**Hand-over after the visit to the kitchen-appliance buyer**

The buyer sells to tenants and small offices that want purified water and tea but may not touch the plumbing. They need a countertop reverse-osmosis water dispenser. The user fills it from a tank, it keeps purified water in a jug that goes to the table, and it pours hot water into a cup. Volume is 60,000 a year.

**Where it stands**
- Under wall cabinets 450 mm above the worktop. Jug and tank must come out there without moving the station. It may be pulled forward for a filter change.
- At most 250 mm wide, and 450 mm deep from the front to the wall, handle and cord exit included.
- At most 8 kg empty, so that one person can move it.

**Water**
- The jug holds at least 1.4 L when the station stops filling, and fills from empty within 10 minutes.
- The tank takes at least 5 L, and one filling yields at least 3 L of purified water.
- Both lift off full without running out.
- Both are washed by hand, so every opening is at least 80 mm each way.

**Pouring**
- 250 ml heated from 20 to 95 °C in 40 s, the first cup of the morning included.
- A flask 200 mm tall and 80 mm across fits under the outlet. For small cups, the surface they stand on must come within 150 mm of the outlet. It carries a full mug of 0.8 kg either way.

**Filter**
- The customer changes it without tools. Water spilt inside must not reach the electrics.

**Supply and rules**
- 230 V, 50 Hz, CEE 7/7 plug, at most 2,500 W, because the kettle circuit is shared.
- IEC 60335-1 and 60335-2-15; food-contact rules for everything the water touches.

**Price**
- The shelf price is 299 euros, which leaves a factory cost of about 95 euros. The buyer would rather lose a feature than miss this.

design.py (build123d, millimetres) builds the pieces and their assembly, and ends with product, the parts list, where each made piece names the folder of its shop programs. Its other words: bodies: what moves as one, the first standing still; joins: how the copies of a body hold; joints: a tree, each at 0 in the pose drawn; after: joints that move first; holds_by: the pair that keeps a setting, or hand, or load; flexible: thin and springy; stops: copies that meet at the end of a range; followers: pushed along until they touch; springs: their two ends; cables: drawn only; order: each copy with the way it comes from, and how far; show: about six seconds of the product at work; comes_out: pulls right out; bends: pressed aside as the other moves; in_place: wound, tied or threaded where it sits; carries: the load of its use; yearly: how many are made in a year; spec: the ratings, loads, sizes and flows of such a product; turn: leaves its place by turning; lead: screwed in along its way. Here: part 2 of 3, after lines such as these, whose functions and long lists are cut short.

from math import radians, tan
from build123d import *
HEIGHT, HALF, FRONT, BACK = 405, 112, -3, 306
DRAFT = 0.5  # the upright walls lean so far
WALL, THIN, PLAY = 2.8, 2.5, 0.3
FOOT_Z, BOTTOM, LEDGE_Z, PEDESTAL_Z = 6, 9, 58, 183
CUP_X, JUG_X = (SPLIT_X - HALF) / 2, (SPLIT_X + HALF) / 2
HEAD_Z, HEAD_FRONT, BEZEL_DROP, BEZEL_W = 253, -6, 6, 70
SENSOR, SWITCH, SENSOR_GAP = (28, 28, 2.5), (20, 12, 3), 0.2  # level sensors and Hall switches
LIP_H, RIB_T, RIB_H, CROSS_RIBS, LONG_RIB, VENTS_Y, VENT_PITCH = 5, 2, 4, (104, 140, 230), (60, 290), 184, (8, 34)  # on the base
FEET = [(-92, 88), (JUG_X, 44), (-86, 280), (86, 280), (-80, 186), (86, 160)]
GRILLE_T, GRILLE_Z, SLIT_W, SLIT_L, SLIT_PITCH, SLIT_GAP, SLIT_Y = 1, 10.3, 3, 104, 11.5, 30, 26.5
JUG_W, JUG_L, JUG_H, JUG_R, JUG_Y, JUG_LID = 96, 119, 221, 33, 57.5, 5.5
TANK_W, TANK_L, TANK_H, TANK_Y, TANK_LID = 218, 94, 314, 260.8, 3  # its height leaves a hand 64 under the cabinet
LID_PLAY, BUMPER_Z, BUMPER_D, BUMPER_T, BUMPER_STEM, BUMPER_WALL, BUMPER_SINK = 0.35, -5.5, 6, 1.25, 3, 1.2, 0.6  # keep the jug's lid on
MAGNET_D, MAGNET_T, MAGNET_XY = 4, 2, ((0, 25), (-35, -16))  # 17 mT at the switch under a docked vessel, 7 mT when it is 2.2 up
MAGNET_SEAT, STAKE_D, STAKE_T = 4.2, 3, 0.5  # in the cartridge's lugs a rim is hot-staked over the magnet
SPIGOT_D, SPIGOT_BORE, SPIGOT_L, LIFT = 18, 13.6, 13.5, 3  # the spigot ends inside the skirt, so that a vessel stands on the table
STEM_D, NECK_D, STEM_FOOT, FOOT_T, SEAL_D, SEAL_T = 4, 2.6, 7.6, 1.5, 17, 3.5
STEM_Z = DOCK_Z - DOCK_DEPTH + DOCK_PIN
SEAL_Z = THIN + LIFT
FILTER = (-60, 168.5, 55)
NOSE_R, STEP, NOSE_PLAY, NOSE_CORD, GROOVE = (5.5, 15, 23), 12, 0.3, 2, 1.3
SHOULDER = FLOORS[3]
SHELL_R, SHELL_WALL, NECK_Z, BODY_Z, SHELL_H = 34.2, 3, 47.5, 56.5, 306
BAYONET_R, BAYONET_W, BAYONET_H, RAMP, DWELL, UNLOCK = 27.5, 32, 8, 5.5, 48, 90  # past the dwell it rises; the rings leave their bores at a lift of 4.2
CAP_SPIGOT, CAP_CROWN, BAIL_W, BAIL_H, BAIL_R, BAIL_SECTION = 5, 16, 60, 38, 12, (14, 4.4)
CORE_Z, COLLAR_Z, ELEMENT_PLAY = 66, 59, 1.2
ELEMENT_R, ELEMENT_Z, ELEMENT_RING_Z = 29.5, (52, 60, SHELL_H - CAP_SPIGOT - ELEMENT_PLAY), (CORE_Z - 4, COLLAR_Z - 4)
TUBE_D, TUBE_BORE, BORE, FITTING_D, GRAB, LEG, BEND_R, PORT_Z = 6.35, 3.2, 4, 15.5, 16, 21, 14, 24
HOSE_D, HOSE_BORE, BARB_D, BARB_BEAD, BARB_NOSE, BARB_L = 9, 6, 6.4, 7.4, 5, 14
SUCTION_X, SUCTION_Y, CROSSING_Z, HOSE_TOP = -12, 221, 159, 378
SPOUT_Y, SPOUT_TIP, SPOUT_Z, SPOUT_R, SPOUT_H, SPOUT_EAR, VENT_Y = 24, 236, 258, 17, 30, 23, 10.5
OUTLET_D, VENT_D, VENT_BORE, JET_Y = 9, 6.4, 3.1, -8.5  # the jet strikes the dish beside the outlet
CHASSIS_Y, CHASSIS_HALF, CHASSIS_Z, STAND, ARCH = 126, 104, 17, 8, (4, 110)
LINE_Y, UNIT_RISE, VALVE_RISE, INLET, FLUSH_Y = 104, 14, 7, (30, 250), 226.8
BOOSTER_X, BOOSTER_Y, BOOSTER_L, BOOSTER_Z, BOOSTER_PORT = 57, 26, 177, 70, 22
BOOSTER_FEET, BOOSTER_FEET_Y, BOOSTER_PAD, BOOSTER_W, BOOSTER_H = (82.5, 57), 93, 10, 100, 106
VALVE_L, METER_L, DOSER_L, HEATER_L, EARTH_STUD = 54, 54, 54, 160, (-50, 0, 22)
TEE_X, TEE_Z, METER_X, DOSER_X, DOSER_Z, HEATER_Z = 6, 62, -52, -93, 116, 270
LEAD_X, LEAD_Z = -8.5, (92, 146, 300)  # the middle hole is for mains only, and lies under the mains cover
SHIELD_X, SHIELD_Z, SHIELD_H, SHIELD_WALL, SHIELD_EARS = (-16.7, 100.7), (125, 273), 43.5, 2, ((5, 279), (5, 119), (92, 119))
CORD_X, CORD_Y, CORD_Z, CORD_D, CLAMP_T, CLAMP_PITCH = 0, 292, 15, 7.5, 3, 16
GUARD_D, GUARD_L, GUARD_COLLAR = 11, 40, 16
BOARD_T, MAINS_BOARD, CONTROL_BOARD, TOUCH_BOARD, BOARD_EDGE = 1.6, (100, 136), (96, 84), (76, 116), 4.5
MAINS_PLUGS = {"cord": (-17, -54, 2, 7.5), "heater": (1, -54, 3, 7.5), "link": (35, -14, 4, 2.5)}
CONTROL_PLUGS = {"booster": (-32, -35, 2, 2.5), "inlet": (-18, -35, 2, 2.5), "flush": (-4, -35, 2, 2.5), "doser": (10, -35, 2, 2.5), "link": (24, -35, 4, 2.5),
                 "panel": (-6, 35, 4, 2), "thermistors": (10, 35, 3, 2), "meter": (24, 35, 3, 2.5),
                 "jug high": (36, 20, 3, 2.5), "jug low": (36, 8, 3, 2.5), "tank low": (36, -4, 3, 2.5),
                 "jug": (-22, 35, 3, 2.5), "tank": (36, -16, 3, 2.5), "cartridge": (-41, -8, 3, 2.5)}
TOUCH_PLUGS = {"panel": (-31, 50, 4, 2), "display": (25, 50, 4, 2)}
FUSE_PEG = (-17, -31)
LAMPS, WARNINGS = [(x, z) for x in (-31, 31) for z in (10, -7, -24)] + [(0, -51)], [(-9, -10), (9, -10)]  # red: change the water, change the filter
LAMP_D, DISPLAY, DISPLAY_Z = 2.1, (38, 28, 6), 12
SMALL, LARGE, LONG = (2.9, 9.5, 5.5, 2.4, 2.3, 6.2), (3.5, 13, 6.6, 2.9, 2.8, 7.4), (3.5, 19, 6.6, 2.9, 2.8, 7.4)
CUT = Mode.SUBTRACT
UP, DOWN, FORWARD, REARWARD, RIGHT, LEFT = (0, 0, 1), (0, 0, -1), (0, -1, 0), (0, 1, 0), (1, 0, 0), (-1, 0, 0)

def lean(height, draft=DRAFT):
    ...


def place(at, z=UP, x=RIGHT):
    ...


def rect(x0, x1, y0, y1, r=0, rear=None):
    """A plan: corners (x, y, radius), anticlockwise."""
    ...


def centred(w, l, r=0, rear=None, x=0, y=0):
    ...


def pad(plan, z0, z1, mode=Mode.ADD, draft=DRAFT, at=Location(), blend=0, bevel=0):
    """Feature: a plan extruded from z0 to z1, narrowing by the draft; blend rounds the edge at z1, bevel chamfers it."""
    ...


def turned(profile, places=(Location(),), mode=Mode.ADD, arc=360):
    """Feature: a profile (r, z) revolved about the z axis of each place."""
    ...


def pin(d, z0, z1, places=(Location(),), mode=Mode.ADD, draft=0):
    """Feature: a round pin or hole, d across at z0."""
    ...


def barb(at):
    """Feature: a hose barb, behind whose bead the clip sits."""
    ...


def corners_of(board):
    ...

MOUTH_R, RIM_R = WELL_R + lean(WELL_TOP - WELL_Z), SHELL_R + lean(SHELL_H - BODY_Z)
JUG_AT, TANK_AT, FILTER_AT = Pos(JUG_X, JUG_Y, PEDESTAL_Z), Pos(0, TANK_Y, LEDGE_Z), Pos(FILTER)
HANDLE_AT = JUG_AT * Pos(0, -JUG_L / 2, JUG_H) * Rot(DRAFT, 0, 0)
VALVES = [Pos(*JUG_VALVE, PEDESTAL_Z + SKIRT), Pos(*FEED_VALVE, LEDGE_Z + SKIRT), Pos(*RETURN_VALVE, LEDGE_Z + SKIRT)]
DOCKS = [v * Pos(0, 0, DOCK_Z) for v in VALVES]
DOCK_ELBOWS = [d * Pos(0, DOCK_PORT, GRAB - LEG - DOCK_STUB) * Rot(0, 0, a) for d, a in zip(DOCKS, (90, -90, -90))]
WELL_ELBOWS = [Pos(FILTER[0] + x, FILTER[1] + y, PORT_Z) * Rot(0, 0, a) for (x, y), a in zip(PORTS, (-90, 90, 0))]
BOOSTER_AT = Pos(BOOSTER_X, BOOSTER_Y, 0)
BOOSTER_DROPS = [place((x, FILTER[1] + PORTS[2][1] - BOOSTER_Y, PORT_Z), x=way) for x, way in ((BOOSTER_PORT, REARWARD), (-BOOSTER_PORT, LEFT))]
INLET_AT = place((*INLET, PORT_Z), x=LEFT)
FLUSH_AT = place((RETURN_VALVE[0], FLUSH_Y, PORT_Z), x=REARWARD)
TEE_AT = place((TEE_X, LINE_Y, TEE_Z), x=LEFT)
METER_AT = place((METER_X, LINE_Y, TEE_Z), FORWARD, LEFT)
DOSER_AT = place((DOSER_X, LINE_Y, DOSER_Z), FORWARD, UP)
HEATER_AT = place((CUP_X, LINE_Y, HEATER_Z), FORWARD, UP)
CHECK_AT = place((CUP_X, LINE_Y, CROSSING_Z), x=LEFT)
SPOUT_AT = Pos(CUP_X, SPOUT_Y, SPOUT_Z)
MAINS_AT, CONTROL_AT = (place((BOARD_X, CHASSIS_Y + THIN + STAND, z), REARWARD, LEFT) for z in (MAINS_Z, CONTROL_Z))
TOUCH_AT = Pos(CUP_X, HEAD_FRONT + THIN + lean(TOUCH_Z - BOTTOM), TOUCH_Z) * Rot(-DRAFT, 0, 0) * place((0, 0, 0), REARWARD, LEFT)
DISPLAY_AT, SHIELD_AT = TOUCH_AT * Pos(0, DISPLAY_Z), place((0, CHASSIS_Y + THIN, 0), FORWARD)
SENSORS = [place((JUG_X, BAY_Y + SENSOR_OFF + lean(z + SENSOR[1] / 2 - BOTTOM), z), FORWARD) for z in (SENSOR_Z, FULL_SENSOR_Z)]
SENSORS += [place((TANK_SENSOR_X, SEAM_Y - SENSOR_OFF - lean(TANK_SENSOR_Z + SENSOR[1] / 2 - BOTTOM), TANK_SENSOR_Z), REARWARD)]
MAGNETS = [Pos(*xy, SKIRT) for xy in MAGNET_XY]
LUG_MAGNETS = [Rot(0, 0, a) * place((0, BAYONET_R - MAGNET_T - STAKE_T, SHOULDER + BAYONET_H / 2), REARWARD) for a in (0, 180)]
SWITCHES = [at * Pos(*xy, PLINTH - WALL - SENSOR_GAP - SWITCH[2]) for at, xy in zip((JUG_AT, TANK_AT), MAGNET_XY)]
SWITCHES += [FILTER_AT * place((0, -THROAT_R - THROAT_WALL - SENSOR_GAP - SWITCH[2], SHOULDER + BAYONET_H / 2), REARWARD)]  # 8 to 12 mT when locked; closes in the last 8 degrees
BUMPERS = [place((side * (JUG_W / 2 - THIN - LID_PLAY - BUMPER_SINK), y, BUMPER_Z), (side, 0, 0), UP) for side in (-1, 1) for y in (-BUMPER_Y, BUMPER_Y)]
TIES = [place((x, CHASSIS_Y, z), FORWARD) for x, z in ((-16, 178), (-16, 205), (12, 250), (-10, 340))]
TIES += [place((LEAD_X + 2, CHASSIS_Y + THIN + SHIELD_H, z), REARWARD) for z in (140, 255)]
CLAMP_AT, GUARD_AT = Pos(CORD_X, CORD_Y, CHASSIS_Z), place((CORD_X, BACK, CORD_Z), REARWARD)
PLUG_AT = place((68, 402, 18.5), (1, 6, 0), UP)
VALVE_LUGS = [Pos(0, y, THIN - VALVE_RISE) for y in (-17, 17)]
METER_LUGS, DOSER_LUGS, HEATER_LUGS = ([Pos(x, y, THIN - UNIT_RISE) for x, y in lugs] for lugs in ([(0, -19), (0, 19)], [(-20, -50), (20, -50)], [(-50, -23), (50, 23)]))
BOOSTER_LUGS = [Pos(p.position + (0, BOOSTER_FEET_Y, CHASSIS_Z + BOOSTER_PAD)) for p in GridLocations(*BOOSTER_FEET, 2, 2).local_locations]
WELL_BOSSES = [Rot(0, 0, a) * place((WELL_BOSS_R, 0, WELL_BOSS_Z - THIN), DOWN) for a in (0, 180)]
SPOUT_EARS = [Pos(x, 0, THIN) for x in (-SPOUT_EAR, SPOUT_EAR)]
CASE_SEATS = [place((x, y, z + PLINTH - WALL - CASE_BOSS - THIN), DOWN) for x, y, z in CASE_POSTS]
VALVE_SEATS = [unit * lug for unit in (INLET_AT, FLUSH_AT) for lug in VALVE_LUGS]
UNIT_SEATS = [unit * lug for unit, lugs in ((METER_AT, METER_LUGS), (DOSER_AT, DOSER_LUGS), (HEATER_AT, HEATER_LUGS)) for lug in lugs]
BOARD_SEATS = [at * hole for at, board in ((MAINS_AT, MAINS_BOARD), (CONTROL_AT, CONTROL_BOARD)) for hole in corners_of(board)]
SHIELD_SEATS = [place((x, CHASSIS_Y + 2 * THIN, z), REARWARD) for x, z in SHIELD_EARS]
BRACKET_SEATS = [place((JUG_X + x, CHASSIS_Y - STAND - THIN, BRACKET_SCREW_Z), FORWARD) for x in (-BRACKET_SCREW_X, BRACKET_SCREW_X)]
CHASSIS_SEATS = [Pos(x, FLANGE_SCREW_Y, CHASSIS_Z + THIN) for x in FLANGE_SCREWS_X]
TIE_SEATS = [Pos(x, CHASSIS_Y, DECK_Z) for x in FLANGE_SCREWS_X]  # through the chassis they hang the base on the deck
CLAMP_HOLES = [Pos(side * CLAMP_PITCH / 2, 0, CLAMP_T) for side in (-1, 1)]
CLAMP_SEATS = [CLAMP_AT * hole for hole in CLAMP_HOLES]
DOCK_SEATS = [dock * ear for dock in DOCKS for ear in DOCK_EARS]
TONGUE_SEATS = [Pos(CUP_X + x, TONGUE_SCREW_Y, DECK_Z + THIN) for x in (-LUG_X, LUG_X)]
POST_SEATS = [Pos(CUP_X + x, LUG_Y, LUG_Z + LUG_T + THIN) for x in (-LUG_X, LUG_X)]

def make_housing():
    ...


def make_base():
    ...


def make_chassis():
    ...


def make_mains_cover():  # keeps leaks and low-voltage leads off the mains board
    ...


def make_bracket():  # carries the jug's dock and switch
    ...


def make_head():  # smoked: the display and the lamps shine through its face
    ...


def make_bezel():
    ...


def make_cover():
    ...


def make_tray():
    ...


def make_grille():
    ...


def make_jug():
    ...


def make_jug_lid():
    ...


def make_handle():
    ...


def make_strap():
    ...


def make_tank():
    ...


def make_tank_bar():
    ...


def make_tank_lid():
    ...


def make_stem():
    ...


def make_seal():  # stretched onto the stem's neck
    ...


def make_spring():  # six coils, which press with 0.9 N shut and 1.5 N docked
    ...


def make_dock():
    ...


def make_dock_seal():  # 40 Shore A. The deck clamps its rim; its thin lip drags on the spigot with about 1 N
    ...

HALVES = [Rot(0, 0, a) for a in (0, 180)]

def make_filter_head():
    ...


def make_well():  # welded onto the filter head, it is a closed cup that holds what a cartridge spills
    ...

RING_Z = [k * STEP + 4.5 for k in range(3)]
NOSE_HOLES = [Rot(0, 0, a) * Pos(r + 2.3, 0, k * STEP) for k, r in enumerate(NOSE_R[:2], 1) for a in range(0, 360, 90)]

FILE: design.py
def make_shell():
    (a, b, c), w, tip, top = NOSE_R, SHELL_WALL, BAYONET_W / 2, SHOULDER + BAYONET_H
    with BuildPart() as lug:  # the upper ramp draws the rings in, the lower one out; the flat carries the thrust
        outline = [(-tip, SHOULDER), (0, SHOULDER), (tip, SHOULDER + RAMP), (tip, top), (0, top), (-tip, top - RAMP)]
        pad([(*corner, 0) for corner in outline], 0, BAYONET_R + 1, draft=0, at=place((0, 0, 0), REARWARD, LEFT))
        turned([(c - 1, 0), (BAYONET_R, 0), (BAYONET_R, NECK_Z), (c - 1, NECK_Z)], mode=Mode.INTERSECT)
    with BuildPart() as shell:
        turned([(2, 0), (a - 0.6, 0), (a, 1), (a, STEP), (b - 0.6, STEP), (b, STEP + 1), (b, 2 * STEP), (c - 0.6, 2 * STEP), (c, 2 * STEP + 1), (c, NECK_Z),
                (SHELL_R, BODY_Z), (RIM_R, SHELL_H), (RIM_R - w, SHELL_H), (SHELL_R - w, BODY_Z + 1.8), (c - w, NECK_Z + 1.8), (c - w - 0.3, 2 * STEP + w),
                (b + 0.3, 2 * STEP + w), (b, ELEMENT_Z[0]), (b, COLLAR_Z - 2), (b - 0.7, COLLAR_Z), (b - w + 0.1, COLLAR_Z), (b - w - 0.3, STEP + w),
                (a + 0.4, STEP + w), (a, COLLAR_Z), (a, CORE_Z - 2), (a - 0.7, CORE_Z), (2.7, CORE_Z)])  # core and collar have lead-ins for the element's rings
        for r, z in zip(NOSE_R, RING_Z):
            turned([(r - GROOVE, z - 1.35), (r + 1, z - 1.5), (r + 1, z + 1.5), (r - GROOVE, z + 1.35)], mode=CUT)
        pin(3.2, 0, w, NOSE_HOLES, CUT)
        add([half * lug.part for half in HALVES])
        pin(MAGNET_SEAT, 0, MAGNET_T, LUG_MAGNETS, CUT)
        pin(STAKE_D, MAGNET_T, MAGNET_T + 1, LUG_MAGNETS, CUT)
        pin(2, MAGNET_T + 1, -2, [m * Pos(side * 5.2, side * -0.9) for m in LUG_MAGNETS for side in (-1, 1)], CUT)  # core the lugs out
    return shell.part


def dome(r, low, shoulder, crown, mode=Mode.ADD):
    """Feature: a drafted round with a spherical crown."""
    with BuildSketch(Plane.XZ, mode=Mode.PRIVATE) as half:
        with BuildLine():
            side = Polyline((0, crown), (0, low), (r, low), (r - lean(shoulder - low), shoulder))
            TangentArc(side @ 0, side @ 1, tangent=(1, 0))
        make_face()
    revolve(half.sketch, Axis.Z, mode=mode)


def make_cap():  # its bail takes three fingers, and keeps the cover from closing until the cartridge is locked
    foot = BAIL_W / 2
    with BuildPart() as cap:
        with BuildLine(Plane.XZ) as path:
            FilletPolyline((-foot, 1), (-foot, BAIL_H), (foot, BAIL_H), (foot, 1), radius=BAIL_R)
        with BuildSketch(Plane((-foot, 0, 1), x_dir=REARWARD, z_dir=UP)):
            Ellipse(*(size / 2 for size in BAIL_SECTION))
        sweep(path=path.line)
        dome(RIM_R, 0, 2.5, CAP_CROWN)
        pin(2 * (RIM_R - SHELL_WALL), 0, -CAP_SPIGOT, draft=DRAFT)
        dome(RIM_R - SHELL_WALL - 2, -CAP_SPIGOT, 2, CAP_CROWN - SHELL_WALL, CUT)
        pad(centred(RIB_T, 12), CAP_CROWN - 2, -CAP_SPIGOT)  # keeps the element on its seats
    return cap.part


def make_spout():
    with BuildPart() as spout:
        turned([(5.2, SPOUT_TIP - SPOUT_Z), (7, SPOUT_TIP - SPOUT_Z), (7.8, 0), (SPOUT_R, 0), (SPOUT_R, THIN), (SPOUT_R - 2, THIN), (SPOUT_R - 2.1, THIN + 2),
                (SPOUT_R - 3.5, THIN + 2), (SPOUT_R - 3.6, THIN), (OUTLET_D / 2, THIN - 0.5), (OUTLET_D / 2, 0), (5, 0)])
        for end in (SPOUT_H - 6, HEAD_Z - BEZEL_DROP - 1 - SPOUT_Z):  # the vent leads the steam out under the bezel
            pin(VENT_D, 0, end, [Pos(0, VENT_Y)], draft=DRAFT)
            pin(VENT_BORE, 0, end, [Pos(0, VENT_Y)], CUT, -DRAFT)
        for side in (0, 180):
            pad(rect(SPOUT_R - 1.5, SPOUT_EAR + 5, -5, 5), 0, THIN, draft=0, at=Rot(0, 0, side))
        pin(SMALL[0] + 0.4, 0, -THIN, SPOUT_EARS, CUT)
    return spout.part


def make_separator():
    r, tip = SPOUT_R - 0.4, SPOUT_H + BARB_L
    with BuildPart() as separator:
        turned([(SPOUT_R, THIN), (r, SPOUT_H - 3), (r - 3, SPOUT_H), (0, SPOUT_H), (0, SPOUT_H - 2), (r - 3.8, SPOUT_H - 2), (r - 2, SPOUT_H - 3.8), (SPOUT_R - 2, THIN)])
        barb(Pos(0, JET_Y, SPOUT_H))
        pin(BORE, SPOUT_H - 2, tip, [Pos(0, JET_Y)], CUT, DRAFT)
    return separator.part


def make_cord_clamp():
    with BuildPart() as clamp:
        pad(centred(CLAMP_PITCH + 10, 12, 2), 0, CLAMP_T)
        pin(SMALL[0] + 0.4, 0, -CLAMP_T, CLAMP_HOLES, CUT)
    return clamp.part

def make_board(size, d=0, holes=()):
    with BuildPart() as board:
        pad(centred(*size), 0, BOARD_T, draft=0)
        pin(3.2, 0, -BOARD_T, corners_of(size), CUT)
        if holes:
            pin(d, 0, BOARD_T, [Pos(at) for at in holes], CUT)
    return board.part


DISPLAY_WINDOW = centred(DISPLAY[0] + 2, DISPLAY[1] + 2, 1, y=DISPLAY_Z)


def make_touch_board():  # the lamps shine through its holes
    with BuildPart() as board:
        pad(centred(*TOUCH_BOARD), 0, BOARD_T, draft=0)
        pad(DISPLAY_WINDOW, 0, BOARD_T, CUT, 0)
        pin(LAMP_D, 0, BOARD_T, [Pos(at) for at in LAMPS + WARNINGS], CUT)
    return board.part


# Bought parts. A unit's water runs along its x axis
def port(at, length):
    """Feature: a push-fit port for 1/4 in tube, whose mouth lies length from the place, along its z axis."""
    pin(TUBE_D, length, length - GRAB, [at], CUT)
    pin(BORE, 0, length, [at], CUT)


EAST, WEST = Rot(0, 90, 0), Rot(0, -90, 0)


def make_fitting(legs):
    with BuildPart() as fitting:
        pin(FITTING_D, -6, LEG, legs)
        for leg in legs:
            port(leg, LEG)
        pin(5, -3, 3, mode=CUT)
    return fitting.part

def lugs_of(seats):
    """Feature: a unit's mounting strap."""
    a, b = (s.position for s in seats)
    pad(centred((b - a).length + 9, 9, 4), 0, -THIN, draft=0, at=place((a + b) / 2, x=b - a))
    pin(SMALL[0] + 0.4, 0, -THIN, seats, CUT)


def make_solenoid():
    with BuildPart() as valve:
        pin(FITTING_D, -VALVE_L / 2, VALVE_L / 2, [EAST])
        pin(21, -VALVE_RISE + 1, 8)
        pad(centred(24, 24, 3), 8, 29, draft=0)
        lugs_of(VALVE_LUGS)
        port(EAST, VALVE_L / 2)
        port(WEST, VALVE_L / 2)
    return valve.part


def make_meter():
    with BuildPart() as meter:
        pin(FITTING_D, -METER_L / 2, METER_L / 2, [EAST])
        pin(26, 1 - UNIT_RISE, 10)
        lugs_of(METER_LUGS)
        port(EAST, METER_L / 2)
        port(WEST, METER_L / 2)
    return meter.part


def make_doser():
    with BuildPart() as doser:
        pin(FITTING_D, -DOSER_L / 2, DOSER_L / 2, [EAST])
        turned([(0, -12), (13.5, -12), (13.5, 22), (12.2, 22), (12.2, 58), (0, 58)], [Rot(90, 0, 0)])
        lugs_of(DOSER_LUGS)
        port(EAST, DOSER_L / 2)
        port(WEST, DOSER_L / 2)
    return doser.part


def make_heater():
    end = HEATER_L / 2
    with BuildPart() as heater:
        pin(FITTING_D, -end, 0, [EAST])
        pin(32, LEG - end, end - BARB_L, [EAST])
        barb(EAST * Pos(0, 0, end - BARB_L))
        pad(centred(60, 20, 2), 10, 20, draft=0)
        pin(4, 0, -12, [Pos(EARTH_STUD)])
        for lug in HEATER_LUGS:
            lugs_of([lug, Pos(lug.position.X, 0, lug.position.Z)])
        port(WEST, end)
        pin(BORE, 0, end, [EAST], CUT)
    return heater.part


def make_booster():  # 177 x 100 x 106, feet at 82.5 x 57. Push-fit adapters in its 3/8 NPT ports are drawn as part of it
    along, plate = place((0, 0, BOOSTER_Z), REARWARD), CHASSIS_Z + BOOSTER_PAD
    with BuildPart() as booster:
        turned([(0, 0), (30, 0), (36, 6), (36, 132), (42, 132), (42, BOOSTER_L - 6), (36, BOOSTER_L), (0, BOOSTER_L)], [along])
        pad(centred(16, 24, 3, y=BOOSTER_L - 20), BOOSTER_Z, CHASSIS_Z + BOOSTER_H, draft=0)
        pad(centred(BOOSTER_W, BOOSTER_FEET[1] + 14, 7, y=BOOSTER_FEET_Y), plate - 2, plate, draft=0)
        pad(centred(36, 60, y=BOOSTER_FEET_Y), plate, BOOSTER_Z - 28, draft=0)
        pin(14, -BOOSTER_PAD, -2, BOOSTER_LUGS)
        pin(LONG[0] + 0.5, 0, -BOOSTER_PAD, BOOSTER_LUGS, CUT)
        pin(FITTING_D + 1, -9, 20, BOOSTER_DROPS)
        pin(FITTING_D, 0, LEG, [drop * EAST for drop in BOOSTER_DROPS])
        for drop in BOOSTER_DROPS:
            port(drop * EAST, LEG)
        pin(5, -3, BOOSTER_Z - PORT_Z + 1, BOOSTER_DROPS, CUT)
        pin(BORE, -BOOSTER_PORT, BOOSTER_PORT, [Pos(0, BOOSTER_DROPS[0].position.Y, BOOSTER_Z - 2) * EAST], CUT)
    return booster.part


def make_module(size):  # a potted sensor, switch or display
    with BuildPart() as module:
        pad(centred(*size[:2], 1), 0, size[2], draft=0)
    return module.part


def make_tie():
    with BuildPart() as tie:
        pad(centred(12, 12, 1), 0, 2.5, draft=0)
        pin(11, -1.25, 1.25, [place((0, 0, 7), REARWARD)])
        pin(9, -1.25, 1.25, [place((0, 0, 7), REARWARD)], CUT)
    return tie.part


def make_magnet():
    with BuildPart() as magnet:
        pin(MAGNET_D, 0, MAGNET_T)
    return magnet.part


def make_bumper():
    stem, head = BUMPER_STEM / 2, BUMPER_D / 2
    with BuildPart() as bumper:
        turned([(0, BUMPER_T), (head - 1.2, BUMPER_T), (head, 0.4), (head, 0), (stem, 0), (stem, -BUMPER_WALL), (stem + 0.6, -BUMPER_WALL), (stem - 0.5, -4), (0, -4)])
    return bumper.part


def make_element():  # its end cap holds two rings, which part pure water, concentrate and feed
    with BuildPart() as element:
        pin(2 * NOSE_R[1] + 7, *ELEMENT_Z[:2])
        pin(2 * ELEMENT_R, *ELEMENT_Z[1:])
        pin(2 * NOSE_R[1] + PLAY, ELEMENT_Z[0], COLLAR_Z + 0.5, mode=CUT)
        pin(2 * NOSE_R[0] + PLAY, COLLAR_Z, CORE_Z, mode=CUT)
        pin(8, CORE_Z, ELEMENT_Z[2] - 8, mode=CUT)
        pin(3.4, COLLAR_Z, ELEMENT_Z[2], PolarLocations(9.6, 4).local_locations, CUT)
        for r, z in zip(NOSE_R, ELEMENT_RING_Z):
            pin(2 * (r + 0.8 * NOSE_CORD), z - 1.35, z + 1.35, mode=CUT)
    return element.part


def make_tube(points, outside=TUBE_D, bore=TUBE_BORE, radius=BEND_R):
    with BuildPart() as tube:
        with BuildLine() as path:
            FilletPolyline(points, radius=radius) if len(points) > 2 else Line(points)
        with BuildSketch(Plane(points[0], z_dir=Vector(points[1]) - Vector(points[0]))):
            Circle(outside / 2)
            Circle(bore / 2, mode=CUT)
        sweep(path=path.line)
    return tube.part


def make_ring(bore, cord):
    with BuildPart() as ring:
        Torus((bore + cord) / 2, cord / 2)
    return ring.part


def make_clip():
    with BuildPart() as clip:
        pin(HOSE_D + 1.4, -3, 3)
        pin(HOSE_D - 0.2, -3, 3, mode=CUT)
    return clip.part


def make_screw(screw):
    d, length, head, high = screw[:4]
    with BuildPart() as body:
        turned([(0, -length), (0.1 * d, -length), (d / 2, 0.8 * d - length), (d / 2, 0), (head / 2, 0), (head / 2, 0.6 * high), (head / 3, high), (0, high)])
    return body.part


def make_foot():
    with BuildPart() as foot:
        turned([(0, 0), (10, 0), (8.4, -FOOT_Z), (0, -FOOT_Z)])
    return foot.part


def make_cord_guard():
    with BuildPart() as guard:
        turned([(0, -WALL - 2.5), (GUARD_D / 2, -WALL - 2.5), (GUARD_D / 2, 2), (CORD_D / 2 + 0.8, GUARD_L), (0, GUARD_L)])
        for z in (-WALL - 2.5, 0.1):
            pad(centred(GUARD_COLLAR, GUARD_D + 0.8, 2), z, z + 2.2, draft=0)
        pin(CORD_D, -WALL - 2.5, GUARD_L, mode=CUT)
    return guard.part


def make_plug():  # CEE 7/7: pins of 4.8 at 19
    with BuildPart() as plug:
        turned([(0, 0), (5, 0), (7, 18), (13, 28), (18.5, 36), (18.5, 54), (0, 54)])
        pin(4.8, 54, 73, [Pos(0, y) for y in (-9.5, 9.5)])
    return plug.part


def seat(unit, x, y=0, z=0):
    return (unit * Pos(x, y, z)).position


def run(start, *moves):
    """A tube's path: from its start, along one axis after another to the given coordinate."""
    points = [Vector(start)]
    for axis, to in moves:
        points.append(Vector(*(to if name == axis else value for name, value in zip("xyz", points[-1]))))
    return points


DEEP = LEG - GRAB
BOOSTER_IN, BOOSTER_OUT = (seat(BOOSTER_AT * drop, DEEP) for drop in BOOSTER_DROPS)
TUBES = {
    "Tank tube": run(seat(DOCK_ELBOWS[1], DEEP), ("y", INLET[1]), ("x", INLET[0] + VALVE_L / 2 - GRAB)),
    "Suction tube": run(seat(INLET_AT, VALVE_L / 2 - GRAB), ("x", SUCTION_X), ("y", SUCTION_Y), ("x", BOOSTER_IN.X), ("y", BOOSTER_IN.Y)),
    "Pressure tube": [seat(WELL_ELBOWS[2], DEEP), BOOSTER_OUT],
    "Concentrate tube": [seat(WELL_ELBOWS[1], DEEP), seat(FLUSH_AT, GRAB - VALVE_L / 2)],
    "Return tube": [seat(FLUSH_AT, VALVE_L / 2 - GRAB), seat(DOCK_ELBOWS[2], DEEP)],
    "Pure tube": run(seat(WELL_ELBOWS[0], DEEP), ("y", LINE_Y), ("x", TEE_X), ("z", TEE_Z - DEEP)),
    "Jug tube": run(seat(DOCK_ELBOWS[0], DEEP), ("y", LINE_Y), ("x", TEE_X), ("z", TEE_Z + DEEP)),
    "Meter tube": [seat(TEE_AT, DEEP), seat(METER_AT, GRAB - METER_L / 2)],
    "Doser tube": run(seat(METER_AT, METER_L / 2 - GRAB), ("x", DOSER_X), ("z", DOSER_Z - DOSER_L / 2 + GRAB)),
    "Check tube": run(seat(DOSER_AT, DOSER_L / 2 - GRAB), ("z", CROSSING_Z), ("x", CUP_X - DEEP)),
    "Heater tube": [seat(CHECK_AT, 0, 0, DEEP), seat(HEATER_AT, GRAB - HEATER_L / 2)],
}
HOSE = run(seat(HEATER_AT, HEATER_L / 2 - BARB_L + 1), ("z", HOSE_TOP), ("y", SPOUT_Y + JET_Y), ("z", SPOUT_Z + SPOUT_H + 1))


def cable(d, colour, points):
    points = [Vector(p) for p in points]
    ways = [(b - a).normalized() for a, b in zip(points[:1] + points, points[1:] + points[-1:])]
    return {"d": d, "finish": f"{colour} plastic", "through": [["frame", p, way] for p, way in zip(points, ways)]}


def pins(board, plug, z=BOARD_T, out=0):
    x, y, count, pitch = plug
    return [seat(board, x + k * pitch, y + out, z) for k in range(count)]


def terminals(unit, first, step, count):
    return [(unit * Pos(Vector(first) + Vector(step) * k)).position for k in range(count)]


def loom(board, plug, via, ends, d=1.3, colours=("red", "black", "yellow", "white"), sideways=False):
    """One wire from each pin of a connector to a terminal, side by side through the points between."""
    mouth = (pins(board, plug, BOARD_T + 4, -3), pins(board, plug, BOARD_T + 6, -16)) if sideways else (pins(board, plug), pins(board, plug, 18))
    wires = zip(*mouth, ends, colours)
    return [cable(d, colour, [start, rise, *(Vector(p) + Vector(0.6, 0.3, 0.8) * (k * d) for p in via), end]) for k, (start, rise, end, colour) in enumerate(wires)]


LOOSE_CORD = [(67, 392, 15), (80, 390, 7), *[(x, y, 4) for x, y in ((118, 407), (156, 392), (180, 292), (174, 264), (155, 241), (131, 242), (116, 266), (112, 291), (99, 309), (85, 332), (62, 368), (28, 380))], (5, 368, 11)]


def through(z, way=1):
    """Points that lead through a hole of the chassis, from its rear to its front."""
    return [(LEAD_X, CHASSIS_Y + y, z) for y in (14, 1, -8)][::way]


def sensor_wires(plug, via, unit, size, side):
    return loom(CONTROL_AT, CONTROL_PLUGS[plug], via, terminals(unit, (side * size[0] / 2, -3, size[2] / 2), (0, 3, 0), 3))


# Wiring. All is plugged in and tied before the housing goes on, and mains wires have a hole and ties of their own.
# The panel's lead has 120 to spare, which lies in the head and is not drawn
TIED = [seat(tie, -1, -1.5, 6) for tie in TIES]
TO_HEATER, TO_FRONT, DOWN_BACK = [*through(LEAD_Z[1]), *TIED[:2]], through(LEAD_Z[2]), [(0, 182, 285), TIED[5], TIED[4]]
TO_LOW, TO_REAR = [*DOWN_BACK, (LEAD_X, 172, 104), *through(LEAD_Z[0])], [*DOWN_BACK, (-10, 200, 60), (-10, 214, 44)]
CORD_IN = [(LEAD_X, CHASSIS_Y + THIN + CORD_D / 2, SHIELD_Z[0] + z) for z in (-14, 0, 6)]
CABLES = [
    cable(CORD_D, "black", [PLUG_AT.position, *LOOSE_CORD, seat(GUARD_AT, 0, 0, GUARD_L + 6), seat(GUARD_AT, 0, 0, GUARD_L - 6), GUARD_AT.position,
                            (CORD_X, CORD_Y - 6, CORD_Z), (CORD_X, 268, 38), (2, 215, 42), (2, 165, 62), (-2, 146, 92), *CORD_IN]),
    *loom(MAINS_AT, MAINS_PLUGS["cord"], [(30, 150, 131), (-6, 146, 133)], CORD_IN[-1:] * 2, 2.6, ("brown", "blue"), True),
    cable(2.6, "green", [CORD_IN[-1], *[Vector(p) - (1, 1, 3) for p in TO_HEATER[1:]], (-22, 82, 212), seat(HEATER_AT, *EARTH_STUD)]),
    *loom(MAINS_AT, MAINS_PLUGS["heater"], [(20, 156, 132), (-6, 152, 140), *TO_HEATER, (-22, 80, 235)], terminals(HEATER_AT, (-26, -6, 20), (7, 0, 0), 3), 2.6, ("blue", "brown", "orange"), True),
    *loom(CONTROL_AT, CONTROL_PLUGS["link"], [(LEAD_X - 1, 140, 284), *[(LEAD_X - 1, 130, SHIELD_Z[1] + z) for z in (3, -6)], (LEAD_X, 150, 220), (6, 158, 192)], pins(MAINS_AT, MAINS_PLUGS["link"])),
    *loom(CONTROL_AT, CONTROL_PLUGS["booster"], [(80, 180, 280), (76, 180, 122), (68, 168, 117)], terminals(BOOSTER_AT, (0, 136, BOOSTER_Z + 42), (0, 4, 0), 2), 1.8),
    *loom(CONTROL_AT, CONTROL_PLUGS["inlet"], [*TO_REAR, (14, 228, 46), (28, 232, 45)], terminals(INLET_AT, (-3, 12, 20), (6, 0, 0), 2)),
    *loom(CONTROL_AT, CONTROL_PLUGS["flush"], [*TO_REAR, (-48, 224, 44)], terminals(FLUSH_AT, (-3, -12, 20), (6, 0, 0), 2)),
    *loom(CONTROL_AT, CONTROL_PLUGS["doser"], [*TO_LOW, (-22, 105, 112)], terminals(DOSER_AT, (-4, -58, 0), (8, 0, 0), 2)),
    *loom(CONTROL_AT, CONTROL_PLUGS["meter"], [*TO_LOW, (-18, 88, 84), (-40, 84, 68)], terminals(METER_AT, (-3, 0, 10), (3, 0, 0), 3)),
    *loom(CONTROL_AT, CONTROL_PLUGS["thermistors"], [*TO_FRONT, (-22, 78, 295)], terminals(HEATER_AT, (16, -6, 20), (4, 0, 0), 3)),
    *loom(CONTROL_AT, CONTROL_PLUGS["panel"], [*TO_FRONT, TIED[3], (-14, 100, 364), (-22, 76, 368), (-22, 24, 372)], pins(TOUCH_AT, TOUCH_PLUGS["panel"], BOARD_T + 8.6)),
    *loom(TOUCH_AT, TOUCH_PLUGS["display"], [seat(DISPLAY_AT, 20, 10, 16)], terminals(DISPLAY_AT, (10, 8, DISPLAY[2]), (2, 0, 0), 4)),
    *sensor_wires("jug low", [*TO_FRONT, TIED[2], (30, 122, 226)], SENSORS[0], SENSOR, -1),
    *sensor_wires("jug high", [*TO_FRONT, TIED[3], (25, 123, 370)], SENSORS[1], SENSOR, -1),
    *sensor_wires("tank low", [*DOWN_BACK[:2], (2, 204, 200)], SENSORS[2], SENSOR, -1),
    *sensor_wires("jug", [*TO_LOW, (18, 116, 112), (30, 96, 168), (42, 83, 188)], SWITCHES[0], SWITCH, -1),
    *sensor_wires("tank", [*TO_REAR, (-14, 240, 56)], SWITCHES[1], SWITCH, 1),
    *sensor_wires("cartridge", [(60, 170, 300), *DOWN_BACK, (-12, 165, 104), (-28, 140, 96)], SWITCHES[2], SWITCH, 1),
]

if __name__ == "__main__":
    stem, seal, spring, dock, dock_seal = make_stem(), make_seal(), make_spring(), make_dock(), make_dock_seal()
    elbow, solenoid, sensor, clip, foot = make_fitting([Location(), EAST]), make_solenoid(), make_module(SENSOR), make_clip(), make_foot()
    small, large, long, bumper = make_screw(SMALL), make_screw(LARGE), make_screw(LONG), make_bumper()
    switch, magnet, tie = make_module(SWITCH), make_magnet(), make_tie()
    nose_rings = [FILTER_AT * Pos(0, 0, z) * make_ring(round(2 * (r - GROOVE)), NOSE_CORD) for r, z in zip(NOSE_R, RING_Z)]
    element_rings = [FILTER_AT * Pos(0, 0, z) * make_ring(2 * r, NOSE_CORD) for r, z in zip(NOSE_R, ELEMENT_RING_Z)]
    assembly = Compound(children=[
        make_base(),  # Base-1
        make_housing(),  # Housing-1
        make_chassis(),  # Chassis-1
        make_mains_cover(),  # Mains cover-1
        make_bracket(),  # Dock bracket-1
        make_head(),  # Head-1
        make_bezel(),  # Spout bezel-1
        make_cover(),  # Top cover-1
        SPOUT_AT * make_spout(),  # Spout-1
        SPOUT_AT * make_separator(),  # Steam separator-1
        Pos(CUP_X, 0) * make_tray(),  # Drip tray-1
        Pos(CUP_X, 0, GRILLE_Z) * make_grille(),  # Grille-1

        JUG_AT * make_jug(),  # Jug-1
        *[at * magnet for at in [JUG_AT * MAGNETS[0], TANK_AT * MAGNETS[1]] + [FILTER_AT * m for m in LUG_MAGNETS]],  # Magnet
        JUG_AT * Pos(0, 0, JUG_H) * make_jug_lid(),  # Jug lid-1
        *[JUG_AT * Pos(0, 0, JUG_H) * b * bumper for b in BUMPERS],  # Lid bumper

        HANDLE_AT * make_handle(),  # Jug handle-1
        HANDLE_AT * make_strap(),  # Handle strap-1
        TANK_AT * make_tank(),  # Tank-1
        TANK_AT * Pos(0, 0, TANK_H) * make_tank_bar(),  # Tank bar-1
        TANK_AT * Pos(0, 0, TANK_H) * make_tank_lid(),  # Tank lid-1
        *[v * Pos(0, 0, STEM_Z) * stem for v in VALVES],  # Valve stem
        *[v * Pos(0, 0, SEAL_Z) * seal for v in VALVES],  # Valve seal
        *[v * Pos(0, 0, STEM_Z + FOOT_T) * spring for v in VALVES],  # Valve spring
        *[d * dock for d in DOCKS],  # Dock socket
        *[d * dock_seal for d in DOCKS],  # Dock seal
        FILTER_AT * make_filter_head(),  # Filter head-1
        FILTER_AT * make_well(),  # Filter well-1
        FILTER_AT * make_shell(),  # Cartridge shell-1
        FILTER_AT * Pos(0, 0, SHELL_H) * make_cap(),  # Cartridge cap-1
        FILTER_AT * make_element(),  # Filter element-1
        element_rings[0],  # Core ring-1
        element_rings[1],  # Collar ring-1
        nose_rings[0],  # Pure ring-1
        nose_rings[1],  # Concentrate ring-1
        nose_rings[2],  # Feed ring-1
        BOOSTER_AT * make_booster(),  # Booster pump-1
        INLET_AT * solenoid,  # Inlet valve-1
        FLUSH_AT * solenoid,  # Flush valve-1
        METER_AT * make_meter(),  # Flow meter-1
        DOSER_AT * make_doser(),  # Dosing pump-1
        HEATER_AT * make_heater(),  # Heater-1
        MAINS_AT * make_board(MAINS_BOARD, 2.7, [FUSE_PEG]),  # Mains board-1
        CONTROL_AT * make_board(CONTROL_BOARD),  # Control board-1
        TOUCH_AT * make_touch_board(),  # Touch board-1
        DISPLAY_AT * make_module(DISPLAY),  # Display-1
        *[s * sensor for s in SENSORS],  # Level sensor
        SWITCHES[0] * switch,  # Jug switch-1
        SWITCHES[1] * switch,  # Tank switch-1
        SWITCHES[2] * switch,  # Cartridge switch-1
        *[t * tie for t in TIES],  # Cable tie
        *[e * elbow for e in DOCK_ELBOWS + WELL_ELBOWS[2:]],  # Elbow
        *[e * elbow for e in (WELL_ELBOWS[0], CHECK_AT, WELL_ELBOWS[1])],  # Check elbow
        TEE_AT * make_fitting([Location(), EAST, Rot(180, 0, 0)]),  # Tee-1
        make_tube(TUBES["Tank tube"]),  # Tank tube-1
        make_tube(TUBES["Suction tube"]),  # Suction tube-1
        make_tube(TUBES["Pressure tube"]),  # Pressure tube-1
        make_tube(TUBES["Concentrate tube"]),  # Concentrate tube-1
        make_tube(TUBES["Return tube"]),  # Return tube-1
        make_tube(TUBES["Pure tube"]),  # Pure tube-1
        make_tube(TUBES["Jug tube"]),  # Jug tube-1
        make_tube(TUBES["Meter tube"]),  # Meter tube-1
        make_tube(TUBES["Doser tube"]),  # Doser tube-1
        make_tube(TUBES["Check tube"]),  # Check tube-1
        make_tube(TUBES["Heater tube"]),  # Heater tube-1
        make_tube(HOSE, HOSE_D, HOSE_BORE, 28),  # Hot hose-1
        *[Pos(end + (0, 0, 4)) * clip for end in (HOSE[0], HOSE[-1])],  # Hose clip
        CLAMP_AT * make_cord_clamp(),  # Cord clamp-1
        GUARD_AT * make_cord_guard(),  # Cord guard-1
        PLUG_AT * make_plug(),  # Plug-1
        *[Pos(x, y, FOOT_Z) * foot for x, y in FEET],  # Foot
        *[s * small for s in CHASSIS_SEATS + VALVE_SEATS + CLAMP_SEATS],  # Base screw
        *[s * small for s in UNIT_SEATS + BOARD_SEATS + SHIELD_SEATS + BRACKET_SEATS],  # Chassis screw
        *[s * small for s in DOCK_SEATS],  # Dock screw
        *[s * small for s in [SPOUT_AT * ear for ear in SPOUT_EARS] + TONGUE_SEATS],  # Head screw
        *[s * large for s in [FILTER_AT * b for b in WELL_BOSSES] + CASE_SEATS + POST_SEATS + TIE_SEATS],  # Post screw
        *[BOOSTER_AT * s * long for s in BOOSTER_LUGS],  # Pump screw
    ])


def made(name, material, finish, **more):
    return {name: {"folder": name.lower().replace(" ", "_"), "material": material, "finish": finish, **more}}


def bought(name, what, finish=None, material=None, **more):
    return {name: {"bought": what, **({"finish": finish, "material": material} if finish else {}), **more}}


def copies(name, first, last):
    return [f"{name}-{n}" for n in range(first, last + 1)]


def put(names, way=UP, travel=40):
    return {"put": names.split(", ") if isinstance(names, str) else names, "from": way, "travel": travel}


def chain(names, way):
    return [put(name, way, 20) for name in names.split(", ")]


def group(name, *steps):
    return {"group": name, "steps": list(steps)}


def valve_steps(n):
    return [put(f"Valve spring-{n}", DOWN), put(f"Valve stem-{n}", DOWN), put(f"Valve seal-{n}", UP, 10)]


def lift(name, on, travel, **more):
    return {"name": name, "type": "slide", "on": on, "moves": name, "at": (0, 0, 0), "axis": UP, "range": [0, travel], **more}


BLACK, WHITE, BRONZE = "#1c1c1d plastic", "#eeeeea plastic", "#8c7866 paint"
VALVE_NAMES = [("jug valve", "jug", "Jug-1"), ("feed valve", "tank", "Tank-1"), ("return valve", "tank", "Tank-1")]
TUBE_ENDS = dict(zip(TUBES, [("Elbow-2", "Inlet valve-1"), ("Inlet valve-1", "Booster pump-1"), ("Elbow-4", "Booster pump-1"), ("Check elbow-3", "Flush valve-1"), ("Flush valve-1", "Elbow-3"),
                             ("Check elbow-1", "Tee-1"), ("Elbow-1", "Tee-1"), ("Tee-1", "Flow meter-1"), ("Flow meter-1", "Dosing pump-1"),
                             ("Dosing pump-1", "Check elbow-2"), ("Check elbow-2", "Heater-1")]))

product = {
    "name": "Countertop reverse-osmosis water station",
    "yearly": 60000,
    "pieces": {
        **made("Base", "ABS V0", BLACK), **made("Housing", "ABS V0", BLACK), **made("Chassis", "PBT-GF30 V0", BLACK),
        **made("Head", "PC", BLACK), **made("Spout bezel", "ABS", "#c9a284 paint"), **made("Top cover", "ABS", BLACK),
        **made("Spout", "PP", WHITE), **made("Steam separator", "PP", WHITE),
        **made("Drip tray", "ABS", BLACK), **made("Grille", "stainless steel 304", BRONZE),
        **made("Jug", "SAN", "clear"), **made("Jug lid", "ABS", BLACK), **made("Jug handle", "SAN", "clear"), **made("Handle strap", "ABS", BLACK),
        **made("Tank", "SAN", "#3a3835 plastic"), **made("Tank bar", "SAN", "#3a3835 plastic"), **made("Tank lid", "ABS", BLACK),
        **made("Valve stem", "acetal (POM)", WHITE), **made("Valve seal", "silicone", "white rubber"), **made("Valve spring", "stainless steel 304", "stainless steel"),
        **made("Dock socket", "PP", WHITE), **made("Dock seal", "silicone", "white rubber"), **made("Dock bracket", "ABS", BLACK), **made("Mains cover", "ABS V0", BLACK),
        **made("Filter head", "PP-GF30", WHITE), **made("Filter well", "PP-GF30", WHITE), **made("Cartridge shell", "PP-GF30", WHITE, set=True), **made("Cartridge cap", "PP-GF30", WHITE),
        **made("Cord clamp", "PA6-GF30", WHITE),
        **made("Mains board", "FR4", "green plastic"), **made("Control board", "FR4", "green plastic"), **made("Touch board", "FR4", "green plastic"),
        **bought("Filter element", "RO membrane element 0.2 L/min: a roll of 44 in a carbon block and fleece of 59", WHITE, "PP", grams=420),
        **bought("Pure ring", "ORING 8x2", "black rubber", "rubber EPDM"),  # the three rings on the nose come with silicone grease
        **bought("Concentrate ring", "ORING 27x2", "black rubber", "rubber EPDM"), **bought("Feed ring", "ORING 43x2", "black rubber", "rubber EPDM"),
        **bought("Core ring", "ORING 11x2", "black rubber", "rubber EPDM"), **bought("Collar ring", "ORING 30x2", "black rubber", "rubber EPDM"),
        **bought("Magnet", "MAGNET 4x2"), **bought("Cable tie", "cable tie on a self-adhesive mount 12 x 12", WHITE, "PA6"),
        **{name: {"bought": "Hall switch 5 V, either pole, closes at 10 mT and opens at 7", "finish": BLACK, "material": "ABS", "grams": 2} for name in ("Jug switch", "Tank switch")},
        **bought("Cartridge switch", "Hall switch 5 V, either pole, closes at 5 mT and opens at 3.5", BLACK, "ABS", grams=2),
        **bought("Display", "LED display module 5 V 0.3 W, two rows of three digits, with two-wire driver", BLACK, "PC", grams=8),
        **bought("Lid bumper", "push-in bumper 6 x 1.25 for a 3 hole", "black rubber", "silicone"),
        **bought("Booster pump", "diaphragm booster pump 24 V 15 W, 0.69 L/min at 4.8 bar, bypass at 8.3 bar, on rubber feet", "dark grey paint", "stainless steel 304", grams=1700),
        **bought("Inlet valve", "solenoid valve 24 V 4 W, normally closed, with inlet strainer", WHITE, "acetal (POM)", grams=100),
        **bought("Flush valve", "solenoid flush valve 24 V 4 W with 0.45 L/min restrictor", WHITE, "acetal (POM)", grams=100),
        **bought("Flow meter", "Hall flow meter 5 V, 0.2 to 2 L/min", BLACK, "acetal (POM)", grams=20),
        **bought("Dosing pump", "diaphragm dosing pump 24 V 6 W, 1.2 L/min", BLACK, "PP", grams=75),
        **bought("Heater", "thick-film flow heater 230 V 2200 W with water-cooled triac, two thermistors, thermostat and thermal fuse", "stainless steel", "stainless steel 304", grams=220),
        **bought("Level sensor", "capacitive level sensor 5 V", BLACK, "ABS", grams=4),
        **bought("Elbow", "push-fit elbow 1/4 in", WHITE, "acetal (POM)"), **bought("Check elbow", "push-fit check valve elbow 1/4 in, opens at 0.1 bar", WHITE, "acetal (POM)"),
        **bought("Tee", "push-fit tee 1/4 in", WHITE, "acetal (POM)"),
        **{name: {"bought": "PE tube 1/4 x 1/8 in, bends to a radius of 13", "finish": WHITE, "material": "LDPE", "flexible": True} for name in list(TUBES)[:-1]},
        **bought("Heater tube", "PTFE tube 1/4 x 1/8 in", WHITE, "PTFE"),
        **bought("Hot hose", "silicone hose 6 x 9", "white rubber", "silicone", flexible=True),
        **bought("Hose clip", "spring band hose clip 9", "stainless steel", "stainless spring steel 301", flexible=True),
        **bought("Plug", "mains plug CEE 7/7 16 A, moulded on its cord", BLACK, "PVC", grams=45), **bought("Foot", "FOOT 20x6"),
        **bought("Cord guard", "cord guard and grommet for a 7.5 cord", "black rubber", "rubber EPDM"),
        **{name: {"bought": "TAPPING 2.9x9.5"} for name in ("Base screw", "Chassis screw", "Head screw")},
        **bought("Dock screw", "TAPPING 2.9x9.5", "blackened steel", "stainless steel 304"),
        **bought("Post screw", "TAPPING 3.5x13"), **bought("Pump screw", "TAPPING 3.5x19"),
    },
    "bodies": {
        "frame": ["Base-1"], "cover": ["Top cover-1"], "jug lid": ["Jug lid-1", *copies("Lid bumper", 1, 4)], "tank lid": ["Tank lid-1"], "tray": ["Drip tray-1", "Grille-1"],
        "jug": ["Jug-1", "Jug handle-1", "Handle strap-1", "Magnet-1", "Valve spring-1"], "tank": ["Tank-1", "Tank bar-1", "Magnet-2", "Valve spring-2", "Valve spring-3"],
        "cartridge": ["Cartridge shell-1", "Cartridge cap-1", "Filter element-1", "Core ring-1", "Collar ring-1", "Pure ring-1", "Concentrate ring-1", "Feed ring-1", "Magnet-3", "Magnet-4"],
        **{name: [f"Valve stem-{n}", f"Valve seal-{n}"] for n, (name, *_) in enumerate(VALVE_NAMES, 1)},
    },
    "joins": [
        # The welds' energy directors, 0.4 high, melt away and are not drawn
        ["Jug handle-1", "Jug-1", "weld"], ["Handle strap-1", "Jug handle-1", "glue"], ["Tank bar-1", "Tank-1", "weld"], ["Steam separator-1", "Spout-1", "weld"],
        ["Cartridge cap-1", "Cartridge shell-1", "weld"], ["Filter well-1", "Filter head-1", "weld"], ["Touch board-1", "Head-1", "glue"], ["Display-1", "Head-1", "glue"],
        ["Magnet-1", "Jug-1", "glue"], ["Magnet-2", "Tank-1", "glue"], *[["Cartridge shell-1", name, "stake"] for name in copies("Magnet", 3, 4)],
        ["Grille-1", "Drip tray-1", "rests"],
        *[[ring, on, "press"] for ring in ("Core ring-1", "Collar ring-1") for on in ("Cartridge shell-1", "Filter element-1")],  # squeezed by a fifth
        *[[name, "Jug lid-1", "snap"] for name in copies("Lid bumper", 1, 4)],
        *[[f"Valve seal-{n}", f"Valve stem-{n}", "snap"] for n in (1, 2, 3)],
        *[[name, "Chassis-1", "glue"] for name in ["Cartridge switch-1"] + copies("Level sensor", 1, 2) + copies("Cable tie", 1, 4)],
        *[[name, "Mains cover-1", "glue"] for name in ["Level sensor-3"] + copies("Cable tie", 5, 6)], ["Jug switch-1", "Dock bracket-1", "glue"],
        *[[name, "Base-1", "glue"] for name in ["Tank switch-1"] + copies("Foot", 1, 6)],
        # Push-fit ports hold by a toothed collet and seal with a ring; hoses are stretched over their barbs
        *[[f"Elbow-{n}", f"Dock socket-{n}", "press"] for n in (1, 2, 3)],
        *[[name, "Filter head-1", "press"] for name in ("Elbow-4", "Check elbow-1", "Check elbow-3")],
        *[[f"{name}-1", end, "press"] for name, ends in TUBE_ENDS.items() for end in ends],
        *[["Hot hose-1", end, "press"] for end in ("Heater-1", "Steam separator-1")], *[[name, "Hot hose-1", "clamp"] for name in copies("Hose clip", 1, 2)],
    ],
    "joints": [
        *[lift(*what, comes_out=True, holds_by="hand") for what in (("jug", "frame", JUG_H), ("tank", "frame", TANK_H), ("cover", "frame", 2 * HEIGHT), ("tank lid", "tank", 40))],
        lift("jug lid", "jug", 40, comes_out=True, holds_by=["Lid bumper-1", "Jug-1"]),
        lift("tray", "frame", 60, axis=FORWARD, comes_out=True, holds_by="hand"),  # it stands on the table, and also hangs in the upper slot
        *[lift(name, on, 0, at=v.position, range=[-LIFT, 0]) for (name, on, _), v in zip(VALVE_NAMES, VALVES)],
        # The cartridge's rings, about 1.7 N m, keep it at its stop; under pressure its lugs lie behind the detents
        {"name": "cartridge", "type": "turn-slide", "on": "frame", "moves": "cartridge", "at": FILTER, "axis": UP, "range": {"turn": [0, UNLOCK], "slide": [0, HEIGHT]},
         "after": {"cover": 2 * HEIGHT, "cartridge.turn": UNLOCK}, "comes_out": True, "holds_by": ["Feed ring-1", "Filter head-1"]},
    ],
    "stops": [
        *[{"joint": "cartridge.turn", "at": end, "between": ["Cartridge shell-1", "Filter well-1"]} for end in (0, UNLOCK)],
        *[{"joint": name, "at": -LIFT, "between": [f"Valve seal-{n}", vessel_copy]} for n, (name, _, vessel_copy) in enumerate(VALVE_NAMES, 1)],
    ],
    "followers": [{"joint": "cartridge.slide", "between": ["Cartridge shell-1", "Filter head-1"], "toward": -1},
                  *[{"joint": name, "between": [f"Valve stem-{n}", f"Dock socket-{n}"], "toward": -1} for n, (name, *_) in enumerate(VALVE_NAMES, 1)]],
    "bends": [[f"Dock seal-{n}", vessel_copy] for n, (*_, vessel_copy) in enumerate(VALVE_NAMES, 1)],  # a spigot presses the lip aside
    "springs": [{"copy": f"Valve spring-{n}", "from": [name, seat(v, 0, 0, STEM_Z + FOOT_T)], "to": [on, v.position]} for n, ((name, on, _), v) in enumerate(zip(VALVE_NAMES, VALVES), 1)],
    "cables": CABLES,
